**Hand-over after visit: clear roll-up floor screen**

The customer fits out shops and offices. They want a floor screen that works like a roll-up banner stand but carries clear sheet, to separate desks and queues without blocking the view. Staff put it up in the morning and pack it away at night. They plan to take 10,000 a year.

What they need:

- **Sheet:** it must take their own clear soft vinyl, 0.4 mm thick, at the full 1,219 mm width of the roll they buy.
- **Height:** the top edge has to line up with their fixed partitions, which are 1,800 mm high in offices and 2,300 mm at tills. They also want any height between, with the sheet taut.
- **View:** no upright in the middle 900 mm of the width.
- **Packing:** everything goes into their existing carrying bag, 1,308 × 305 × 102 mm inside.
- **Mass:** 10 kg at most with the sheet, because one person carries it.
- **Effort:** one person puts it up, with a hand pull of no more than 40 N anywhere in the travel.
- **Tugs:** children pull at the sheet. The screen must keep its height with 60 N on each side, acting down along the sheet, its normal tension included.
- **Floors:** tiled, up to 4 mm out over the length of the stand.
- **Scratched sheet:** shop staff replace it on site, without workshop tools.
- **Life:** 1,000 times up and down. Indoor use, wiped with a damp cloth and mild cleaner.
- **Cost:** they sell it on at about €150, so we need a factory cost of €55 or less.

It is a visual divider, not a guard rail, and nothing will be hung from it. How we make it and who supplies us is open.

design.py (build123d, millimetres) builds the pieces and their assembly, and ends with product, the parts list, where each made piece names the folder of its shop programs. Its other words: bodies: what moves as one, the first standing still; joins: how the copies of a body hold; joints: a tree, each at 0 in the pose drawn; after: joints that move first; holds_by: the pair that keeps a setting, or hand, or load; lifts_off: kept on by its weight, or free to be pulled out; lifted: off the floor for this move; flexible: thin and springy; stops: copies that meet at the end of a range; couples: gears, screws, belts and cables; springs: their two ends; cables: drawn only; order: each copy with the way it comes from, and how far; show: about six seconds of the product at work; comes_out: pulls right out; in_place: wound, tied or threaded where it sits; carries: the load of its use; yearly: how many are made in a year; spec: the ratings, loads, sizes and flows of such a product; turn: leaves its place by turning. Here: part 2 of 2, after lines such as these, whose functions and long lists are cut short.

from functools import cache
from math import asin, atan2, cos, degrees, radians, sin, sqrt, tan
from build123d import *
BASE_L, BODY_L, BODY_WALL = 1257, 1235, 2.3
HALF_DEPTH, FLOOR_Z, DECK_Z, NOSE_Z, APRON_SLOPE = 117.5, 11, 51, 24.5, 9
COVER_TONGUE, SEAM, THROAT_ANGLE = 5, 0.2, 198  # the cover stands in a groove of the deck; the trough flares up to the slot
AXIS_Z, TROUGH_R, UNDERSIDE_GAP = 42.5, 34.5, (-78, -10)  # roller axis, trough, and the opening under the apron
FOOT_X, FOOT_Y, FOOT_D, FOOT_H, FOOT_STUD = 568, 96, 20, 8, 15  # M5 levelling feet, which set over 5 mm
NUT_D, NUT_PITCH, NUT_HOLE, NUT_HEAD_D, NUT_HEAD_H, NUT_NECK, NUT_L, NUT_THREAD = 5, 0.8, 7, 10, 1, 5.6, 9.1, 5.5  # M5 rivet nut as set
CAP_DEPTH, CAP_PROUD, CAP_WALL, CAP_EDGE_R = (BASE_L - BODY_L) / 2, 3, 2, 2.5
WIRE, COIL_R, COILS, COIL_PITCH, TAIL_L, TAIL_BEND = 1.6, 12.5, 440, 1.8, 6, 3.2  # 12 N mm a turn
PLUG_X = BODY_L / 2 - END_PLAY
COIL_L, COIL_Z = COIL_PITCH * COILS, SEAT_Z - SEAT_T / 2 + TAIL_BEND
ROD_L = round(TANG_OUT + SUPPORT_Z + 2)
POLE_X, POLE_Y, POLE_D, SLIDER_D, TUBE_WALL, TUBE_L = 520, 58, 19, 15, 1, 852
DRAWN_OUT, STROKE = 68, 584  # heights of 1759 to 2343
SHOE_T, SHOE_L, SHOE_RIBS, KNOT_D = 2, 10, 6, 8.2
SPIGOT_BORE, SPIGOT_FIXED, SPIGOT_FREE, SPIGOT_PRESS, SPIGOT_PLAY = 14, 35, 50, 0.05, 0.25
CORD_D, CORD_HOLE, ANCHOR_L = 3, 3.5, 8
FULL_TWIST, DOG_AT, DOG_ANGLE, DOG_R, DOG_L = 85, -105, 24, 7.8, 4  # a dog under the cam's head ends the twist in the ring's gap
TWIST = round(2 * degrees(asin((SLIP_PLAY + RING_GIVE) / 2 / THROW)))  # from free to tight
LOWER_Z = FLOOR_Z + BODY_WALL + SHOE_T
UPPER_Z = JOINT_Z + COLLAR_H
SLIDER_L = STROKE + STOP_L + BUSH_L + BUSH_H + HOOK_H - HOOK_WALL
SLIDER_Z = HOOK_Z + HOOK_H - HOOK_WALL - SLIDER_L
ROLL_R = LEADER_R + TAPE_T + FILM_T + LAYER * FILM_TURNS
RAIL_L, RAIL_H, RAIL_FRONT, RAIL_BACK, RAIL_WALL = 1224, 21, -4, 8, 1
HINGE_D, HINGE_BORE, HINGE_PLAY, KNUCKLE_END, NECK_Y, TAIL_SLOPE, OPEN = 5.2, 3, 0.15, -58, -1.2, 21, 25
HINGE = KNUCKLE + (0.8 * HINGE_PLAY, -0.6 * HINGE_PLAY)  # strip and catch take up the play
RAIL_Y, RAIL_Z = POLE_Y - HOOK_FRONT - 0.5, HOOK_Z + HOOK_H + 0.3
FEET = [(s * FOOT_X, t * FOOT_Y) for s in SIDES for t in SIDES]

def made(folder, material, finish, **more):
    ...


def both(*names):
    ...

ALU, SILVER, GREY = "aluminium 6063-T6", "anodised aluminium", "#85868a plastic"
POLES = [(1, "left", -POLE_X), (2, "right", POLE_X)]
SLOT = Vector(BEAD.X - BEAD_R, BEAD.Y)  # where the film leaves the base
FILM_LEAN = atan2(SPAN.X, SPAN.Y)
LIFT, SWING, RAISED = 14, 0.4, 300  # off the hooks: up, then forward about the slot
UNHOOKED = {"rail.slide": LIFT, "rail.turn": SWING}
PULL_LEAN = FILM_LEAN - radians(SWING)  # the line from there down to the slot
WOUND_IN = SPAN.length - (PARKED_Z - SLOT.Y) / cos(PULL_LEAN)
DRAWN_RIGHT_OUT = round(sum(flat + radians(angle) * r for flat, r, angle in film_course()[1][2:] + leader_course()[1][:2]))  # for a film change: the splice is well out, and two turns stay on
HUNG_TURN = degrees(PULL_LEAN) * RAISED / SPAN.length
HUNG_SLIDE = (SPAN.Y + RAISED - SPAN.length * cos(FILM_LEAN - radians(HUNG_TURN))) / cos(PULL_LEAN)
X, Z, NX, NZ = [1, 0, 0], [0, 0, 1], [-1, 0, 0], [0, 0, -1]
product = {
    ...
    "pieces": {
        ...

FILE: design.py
        "Sliding tube": made("sliding_tube", ALU, SILVER),
        "Stop sleeve": made("stop_sleeve", "PVC", "grey plastic"),
        "Cam plug": made("cam_plug", "acetal (POM)", "white plastic"),
        "Cam ring": made("cam_ring", "PA6", "white plastic", flexible=True),
        "Hook": made("hook", "ABS", GREY),
        "Plate screw": {"bought": "TAPPING 3.5x13"},
        "Cam screw": {"bought": "TAPPING 3.5x13"},
        "Magnet": {"bought": "MAGNET 10x3"},
        "Axle pin": {"bought": "grooved pin ISO 8745 6 x 24, half-length taper grooves", "material": "mild steel", "finish": "zinc steel", "grams": 5.3},

        "Grip strip": {"bought": "self-adhesive EPDM sponge strip 5 x 3, cut to length", "material": "EPDM foam", "finish": "black rubber", "grams": 3},
        "Warning label": {"bought": "printed self-adhesive vinyl label 400 x 9, laminated", "material": "PVC", "finish": "white plastic", "grams": 1},
        "Cross pin": {"bought": "slotted spring pin ISO 8752 2.5 x 10", "material": "spring steel", "finish": "oiled spring steel", "grams": 0.2, "flexible": True},
        "Plug pin": {"bought": "slotted spring pin ISO 8752 2.5 x 5", "material": "spring steel", "finish": "oiled spring steel", "grams": 0.1, "flexible": True},
        "Splice tape": {"bought": "low-profile hook-and-loop tape 20 mm, sew-on hook and self-adhesive loop, cut to length", "material": "nylon fabric", "finish": "black fabric", "grams": 12},
        "Cam pin": {"bought": "slotted spring pin ISO 8752 2.5 x 16, heavy duty, 4.38 kN", "material": "spring steel", "finish": "oiled spring steel", "grams": 0.4, "flexible": True},
        "Cam washer": {"bought": "large or penny washer ISO7093 M4, 12 x 1, zinc steel", "material": "mild steel", "finish": "zinc steel", "grams": 0.8},
        "Rivet nut": {"bought": "M5 steel rivet nut with flat head, as set", "material": "zinc steel", "finish": "zinc steel", "grams": 2,
                      "threads": [{"male": False, "d": NUT_D, "pitch": NUT_PITCH, "from": [0, 0, NUT_L - NUT_THREAD], "to": [0, 0, NUT_L]}]},
        "Foot": {"bought": "levelling foot M5 x 15, low base 20", "material": "steel", "finish": "black plastic", "grams": 5,
                 "threads": [{"male": True, "d": NUT_D, "pitch": NUT_PITCH, "from": [0, 0, FOOT_H], "to": [0, 0, FOOT_H + FOOT_STUD]}]},
    },
    "bodies": {
        "base": ["Body-1"],
        "roller": ["Roller tube-1", "Drive plug-1", "Idler plug-1", "Axle pin-1", *both("Plug pin"), "Leader-1", "Splice tape-1"],
        "rail": ["Rail back-1", "Rail jaw-1", "Grip strip-1", "Warning label-1", "Rail plug-1", "Right rail plug-1"],
        **{f"{side} pole": [f"{name}-{k}" for name in ("Lower tube", "Pole shoe")] for k, side, x in POLES},
        **{f"{side} top": [f"{name}-{k}" for name in ("Upper tube", "Spigot", "Cord anchor", "Mouth bush")] for k, side, x in POLES},
        **{f"foot {k}": [f"Foot-{k}"] for k in range(1, 5)},
        **{f"{side} ring": [f"Cam ring-{k}"] for k, side, x in POLES},
        **{f"{side} slider": [f"{name}-{k}" for name in ("Sliding tube", "Cam plug", "Stop sleeve", "Cam pin", "Cam washer", "Cam screw", "Hook")] for k, side, x in POLES},
    },
    "joins": [
        *[[f"Rivet nut-{k}", "Body-1", "crimp"] for k in range(1, 5)],
        *[[f"Magnet-{k}", cap, "glue"] for cap, ks in (("Left cap-1", (1, 2, 3)), ("Right cap-1", (4, 5, 6))) for k in ks],
        *[[f"Magnet-{k}", plate, "magnet"] for plate, ks in (("Tang plate-1", (1, 2, 3)), ("Axle plate-1", (4, 5, 6))) for k in ks],
        ["Locking pin-1", "Right cap-1", "press"],
        ["Axle pin-1", "Idler plug-1", "press"],
        ["Cross pin-1", "Spring rod-1", "press"], ["Cross pin-1", "Rod support-1", "press"],
        *[[f"Plug pin-{k}", copy, "press"] for k, plug in ((1, "Drive plug-1"), (2, "Idler plug-1")) for copy in (plug, "Roller tube-1")],
        ["Splice tape-1", "Leader-1", "sew"],
        ["Splice tape-1", "Film-1", "glue"], ["Leader-1", "Roller tube-1", "glue"], ["Grip strip-1", "Rail jaw-1", "glue"], ["Warning label-1", "Rail jaw-1", "glue"],  # by adhesive tape
        ["Rail jaw-1", "Rail back-1", "snap"],  # pressed shut, or prised open, from one end along its length with about 50 N
        *[[plug, "Rail back-1", "press"] for plug in ("Rail plug-1", "Right rail plug-1")],  # held by their barbs; they pull off for a film change
        *[[f"Socket-{k}", "Body-1", "glue"] for k in (1, 2)],
        *[[f"{a}-{k}", f"{b}-{k}", how] for k in (1, 2) for a, b, how in (
            ("Pole shoe", "Lower tube", "press"), ("Spigot", "Upper tube", "press"), ("Cord anchor", "Spigot", "press"),
            ("Mouth bush", "Upper tube", "snap"), ("Hook", "Sliding tube", "glue"),
            ("Cam pin", "Sliding tube", "press"), ("Cam pin", "Cam plug", "press"), ("Cam pin", "Stop sleeve", "press"))],
    ],
    "joints": [
        # Only the film guides the rail, which swings freely in the hand, and it comes out only when film and leader are parted
        {"name": "rail", "type": "turn-slide", "on": "base", "moves": "rail", "at": [0, SLOT.X, SLOT.Y], "axis": [0, sin(PULL_LEAN), cos(PULL_LEAN)], "about": X,
         "range": {"slide": [-WOUND_IN, DRAWN_RIGHT_OUT], "turn": [0, 45]}, "after": UNHOOKED, "lifts_off": True, "comes_out": True, "holds_by": "hand"},
        {"name": "roller", "type": "hinge", "on": "base", "moves": "roller", "at": [0, 0, AXIS_Z], "axis": NX},
        *[{"name": f"foot {k}", "type": "screw", "on": "base", "moves": f"foot {k}", "at": [x, y, FLOOR_Z], "axis": Z, "pitch": NUT_PITCH,
           "range": [360 * lift / NUT_PITCH for lift in (FLOOR_Z + NUT_L - NUT_THREAD - FOOT_H - FOOT_STUD - 1, FLOOR_Z - NUT_HEAD_H - FOOT_H)], "comes_out": True, "lifted": True} for k, (x, y) in enumerate(FEET, 1)],
        # The poles also turn in socket and spigot, which faces a locked hook forward; their height can be set with the rail on, too
        *[{"name": f"{side} socket", "type": "slide", "on": "base", "moves": f"{side} pole", "at": [x, POLE_Y, DECK_Z], "axis": Z, "range": [0, DECK_Z],
           "after": UNHOOKED, "comes_out": True, "lifts_off": True} for k, side, x in POLES],
        *[{"name": f"{side} spigot", "type": "slide", "on": f"{side} pole", "moves": f"{side} top", "at": [x, POLE_Y, UPPER_Z], "axis": Z, "range": [0, SPIGOT_FREE + 5],
           "after": UNHOOKED, "comes_out": True, "lifts_off": True} for k, side, x in POLES],
        *[{"name": f"{side} height", "type": "slide", "on": f"{side} top", "moves": f"{side} ring", "at": [x, POLE_Y, SLIDER_Z], "axis": Z, "range": [-DRAWN_OUT, STROKE - DRAWN_OUT],
           "after": {**UNHOOKED, f"{side} twist": -TWIST}, "holds_by": [f"Cam ring-{k}", f"Upper tube-{k}"]} for k, side, x in POLES],
        *[{"name": f"{side} twist", "type": "hinge", "on": f"{side} ring", "moves": f"{side} slider", "at": [x, POLE_Y, SLIDER_Z], "axis": Z, "range": [-TWIST, FULL_TWIST - TWIST],
           "after": UNHOOKED, "holds_by": [f"Cam plug-{k}", f"Cam ring-{k}"]} for k, side, x in POLES],
    ],
    "stops": [{"joint": "rail.slide", "at": -WOUND_IN, "between": ["Rail back-1", "Cover-1"]}] + [stop for k, side, x in POLES for stop in (
        {"joint": f"{side} height", "at": -DRAWN_OUT, "between": [f"Hook-{k}", f"Mouth bush-{k}"]},
        {"joint": f"{side} height", "at": STROKE - DRAWN_OUT, "between": [f"Stop sleeve-{k}", f"Mouth bush-{k}"]},
        {"joint": f"{side} twist", "at": -TWIST, "between": [f"Cam plug-{k}", f"Cam ring-{k}"]})],
    # The film is an open web, not a closed belt, and the roll's radius runs from 28 down to 21 as it pays out
    "couples": [{"follows": "roller", "drive": "rail.slide", "ratio": degrees(1 / ROLL_R), "between": ["Splice tape-1", "Rail back-1"], "belt": "Film-1"}],
    "springs": [{"copy": "Spring-1", "from": ["roller", [COIL_Z - 2 * TAIL_BEND - PLUG_X, TAIL_L, AXIS_Z - COIL_R]], "to": ["base", [COIL_Z + COIL_L + 2 * TAIL_BEND - PLUG_X, -TAIL_L, AXIS_Z - COIL_R]]},
                # The film's free span, from the slot to the rail's clamp, shortens by being wound in and not by stretching
                {"copy": "Film-1", "from": ["base", [0, SLOT.X, SLOT.Y]], "to": ["rail", [0, RAIL_Y, RAIL_Z]]}],
    # Elastic cords, stretched between knots in shoe and anchor; the knots and the folded poles are not drawn
    "cables": [{"d": CORD_D, "finish": "black rubber", "through": [[f"{side} pole", [x, POLE_Y, LOWER_Z + SHOE_L - SHOE_T], Z], [f"{side} top", [x, POLE_Y, UPPER_Z + SPIGOT_FIXED - ANCHOR_L + SHOE_T], Z]]} for k, side, x in POLES],

    "order": [
        {"put": ["Body-1"]},
        {"put": [f"Rivet nut-{k}" for k in range(1, 5)], "from": NZ, "travel": 20},
        {"put": [f"Foot-{k}" for k in range(1, 5)], "from": NZ, "travel": 25},
        {"put": both("Socket"), "from": Z, "travel": 15},
        {"group": "idler", "steps": [{"put": ["Idler plug-1"]}, {"put": ["Axle pin-1"], "from": X, "travel": 25}]},
        {"group": "roller", "steps": [
            {"put": ["Spring rod-1"]},
            *[{"put": [copy], "from": X, "travel": ROD_L + 10} for copy in ("Drive plug-1", "Spring arbor-1", "Spring-1")],  # the open coils bend aside to thread each hook through its eye
            {"put": ["Rod support-1"], "from": X, "travel": 35},
            {"put": ["Cross pin-1"], "from": Z, "travel": 30},
            {"put": ["Roller tube-1"], "from": X, "travel": ROD_L + 10},
            {"put": ["@idler"], "from": X, "travel": 30},
            {"put": both("Plug pin"), "from": Z, "travel": 15},
            {"put": ["Leader-1"], "in_place": "wound"},
            {"put": ["Splice tape-1"], "from": [0, 0, -1], "travel": 20},
            {"put": ["Film-1"], "from": [0, -1, 0], "travel": 80}]},  # it comes flat; its tail is laid on the splice and wound on
        {"put": ["@roller"], "from": Z, "travel": 70},
        {"put": ["Tang plate-1"], "from": NX, "travel": 20},
        {"put": ["Axle plate-1"], "from": X, "travel": 20},
        {"put": [f"Plate screw-{k}" for k in range(1, 5)], "from": NX, "travel": 20},
        {"put": [f"Plate screw-{k}" for k in range(7, 11)], "from": X, "travel": 20},
        # The preload is wound by hand in the open trough, and the locking pin holds it until the rail is on the film
        {"put": ["Cover-1"], "path": [[0, 0, COVER_TONGUE + 1], [0, 80, 80]]},
        {"put": ["Plate screw-5", "Plate screw-6"], "from": NX, "travel": 20},
        {"put": ["Plate screw-11", "Plate screw-12"], "from": X, "travel": 20},

        *[step for k, side, x in POLES for step in (
            {"group": f"{side} slider", "steps": [
                {"put": [f"Sliding tube-{k}"]},
                *[{"put": [f"{name}-{k}"], "from": NZ, "travel": 25} for name in ("Cam plug", "Cam ring", "Cam washer", "Cam screw")],
                {"put": [f"Stop sleeve-{k}"], "from": Z, "travel": SLIDER_L + 10},
                {"put": [f"Cam pin-{k}"], "from": [0, 1, 0], "travel": 25}]},
            {"group": f"{side} spigot", "steps": [{"put": [f"Spigot-{k}"]}, {"put": [f"Cord anchor-{k}"], "from": Z, "travel": 15}]},  # the cord is knotted in the anchor first
            {"group": f"{side} top", "steps": [
                {"put": [f"Upper tube-{k}"]},
                {"put": [f"Mouth bush-{k}"], "from": Z, "travel": 20},
                {"put": [f"@{side} slider"], "from": NZ, "travel": TUBE_L + DRAWN_OUT + 30},
                {"put": [f"Hook-{k}"], "from": Z, "travel": 35},
                {"put": [f"@{side} spigot"], "from": NZ, "travel": 45}]},
            {"group": f"{side} pole", "steps": [  # and in the shoe, before that is pressed in
                {"put": [f"Lower tube-{k}"]},
                {"put": [f"Pole shoe-{k}"], "from": NZ, "travel": 20},
                {"put": [f"@{side} top"], "from": Z, "travel": 60}]},
            {"put": [f"@{side} pole"], "from": Z, "travel": 80})],
        {"put": ["Rail back-1"], "from": Z, "travel": 20},
        {"group": "jaw", "steps": [{"put": ["Rail jaw-1"]}, {"put": ["Grip strip-1"], "from": [0, 1, 0], "travel": 15}]},
        {"put": ["@jaw"], "turn": {"at": [0, RAIL_Y + HINGE.X, RAIL_Z + HINGE.Y], "axis": X, "angle": -OPEN}, "path": [[0, -0.03, 0], [RAIL_L + 10, 0, 0]]},
        {"put": ["Rail plug-1"], "from": NX, "travel": 20},
        {"put": ["Right rail plug-1"], "from": X, "travel": 20},
        {"put": ["Warning label-1"], "from": [0, -1, 0], "travel": 20},
        {"group": "left cap", "steps": [{"put": ["Left cap-1"]}, {"put": [f"Magnet-{k}" for k in (1, 2, 3)], "from": X, "travel": 15}]},
        {"group": "right cap", "steps": [{"put": ["Right cap-1"]}, {"put": ["Magnet-4", "Magnet-5", "Magnet-6", "Locking pin-1"], "from": NX, "travel": 15}]},
        {"put": ["@left cap"], "from": NX, "travel": 20},
        {"put": ["@right cap"], "from": X, "travel": 20},
    ],
    "show": [
        {"move": {"rail.slide": LIFT}, "seconds": 0.3},
        {"move": {"rail.turn": 1}, "seconds": 0.3},
        {"move": {"rail.slide": -WOUND_IN, "rail.turn": SWING}, "seconds": 1.6},
        {"move": {"left twist": -TWIST, "right twist": -TWIST}, "seconds": 0.3},
        {"move": {"left height": RAISED, "right height": RAISED}, "seconds": 0.9},
        {"move": {"left twist": 0, "right twist": 0}, "seconds": 0.3},
        {"move": {"rail.slide": HUNG_SLIDE + LIFT, "rail.turn": HUNG_TURN + 1}, "seconds": 1.8},
        {"move": {"rail.turn": HUNG_TURN}, "seconds": 0.3},
        {"move": {"rail.slide": HUNG_SLIDE}, "seconds": 0.3},
    ],
    "carries": [{"on": both("Hook"), "newtons": 40}],  # at full height: the spring's pull and the weight of film and rail
    # Each lock's rating is 60 N: a tug on the film, which draws the hook toward the slot
    "spec": {"size": [BASE_L, 2 * (HALF_DEPTH + CAP_PROUD), None], "grams": 9000,
             "loads": [{"on": hook, "newtons": 60, "way": [0, -sin(FILM_LEAN), -cos(FILM_LEAN)]} for hook in both("Hook")]},
}
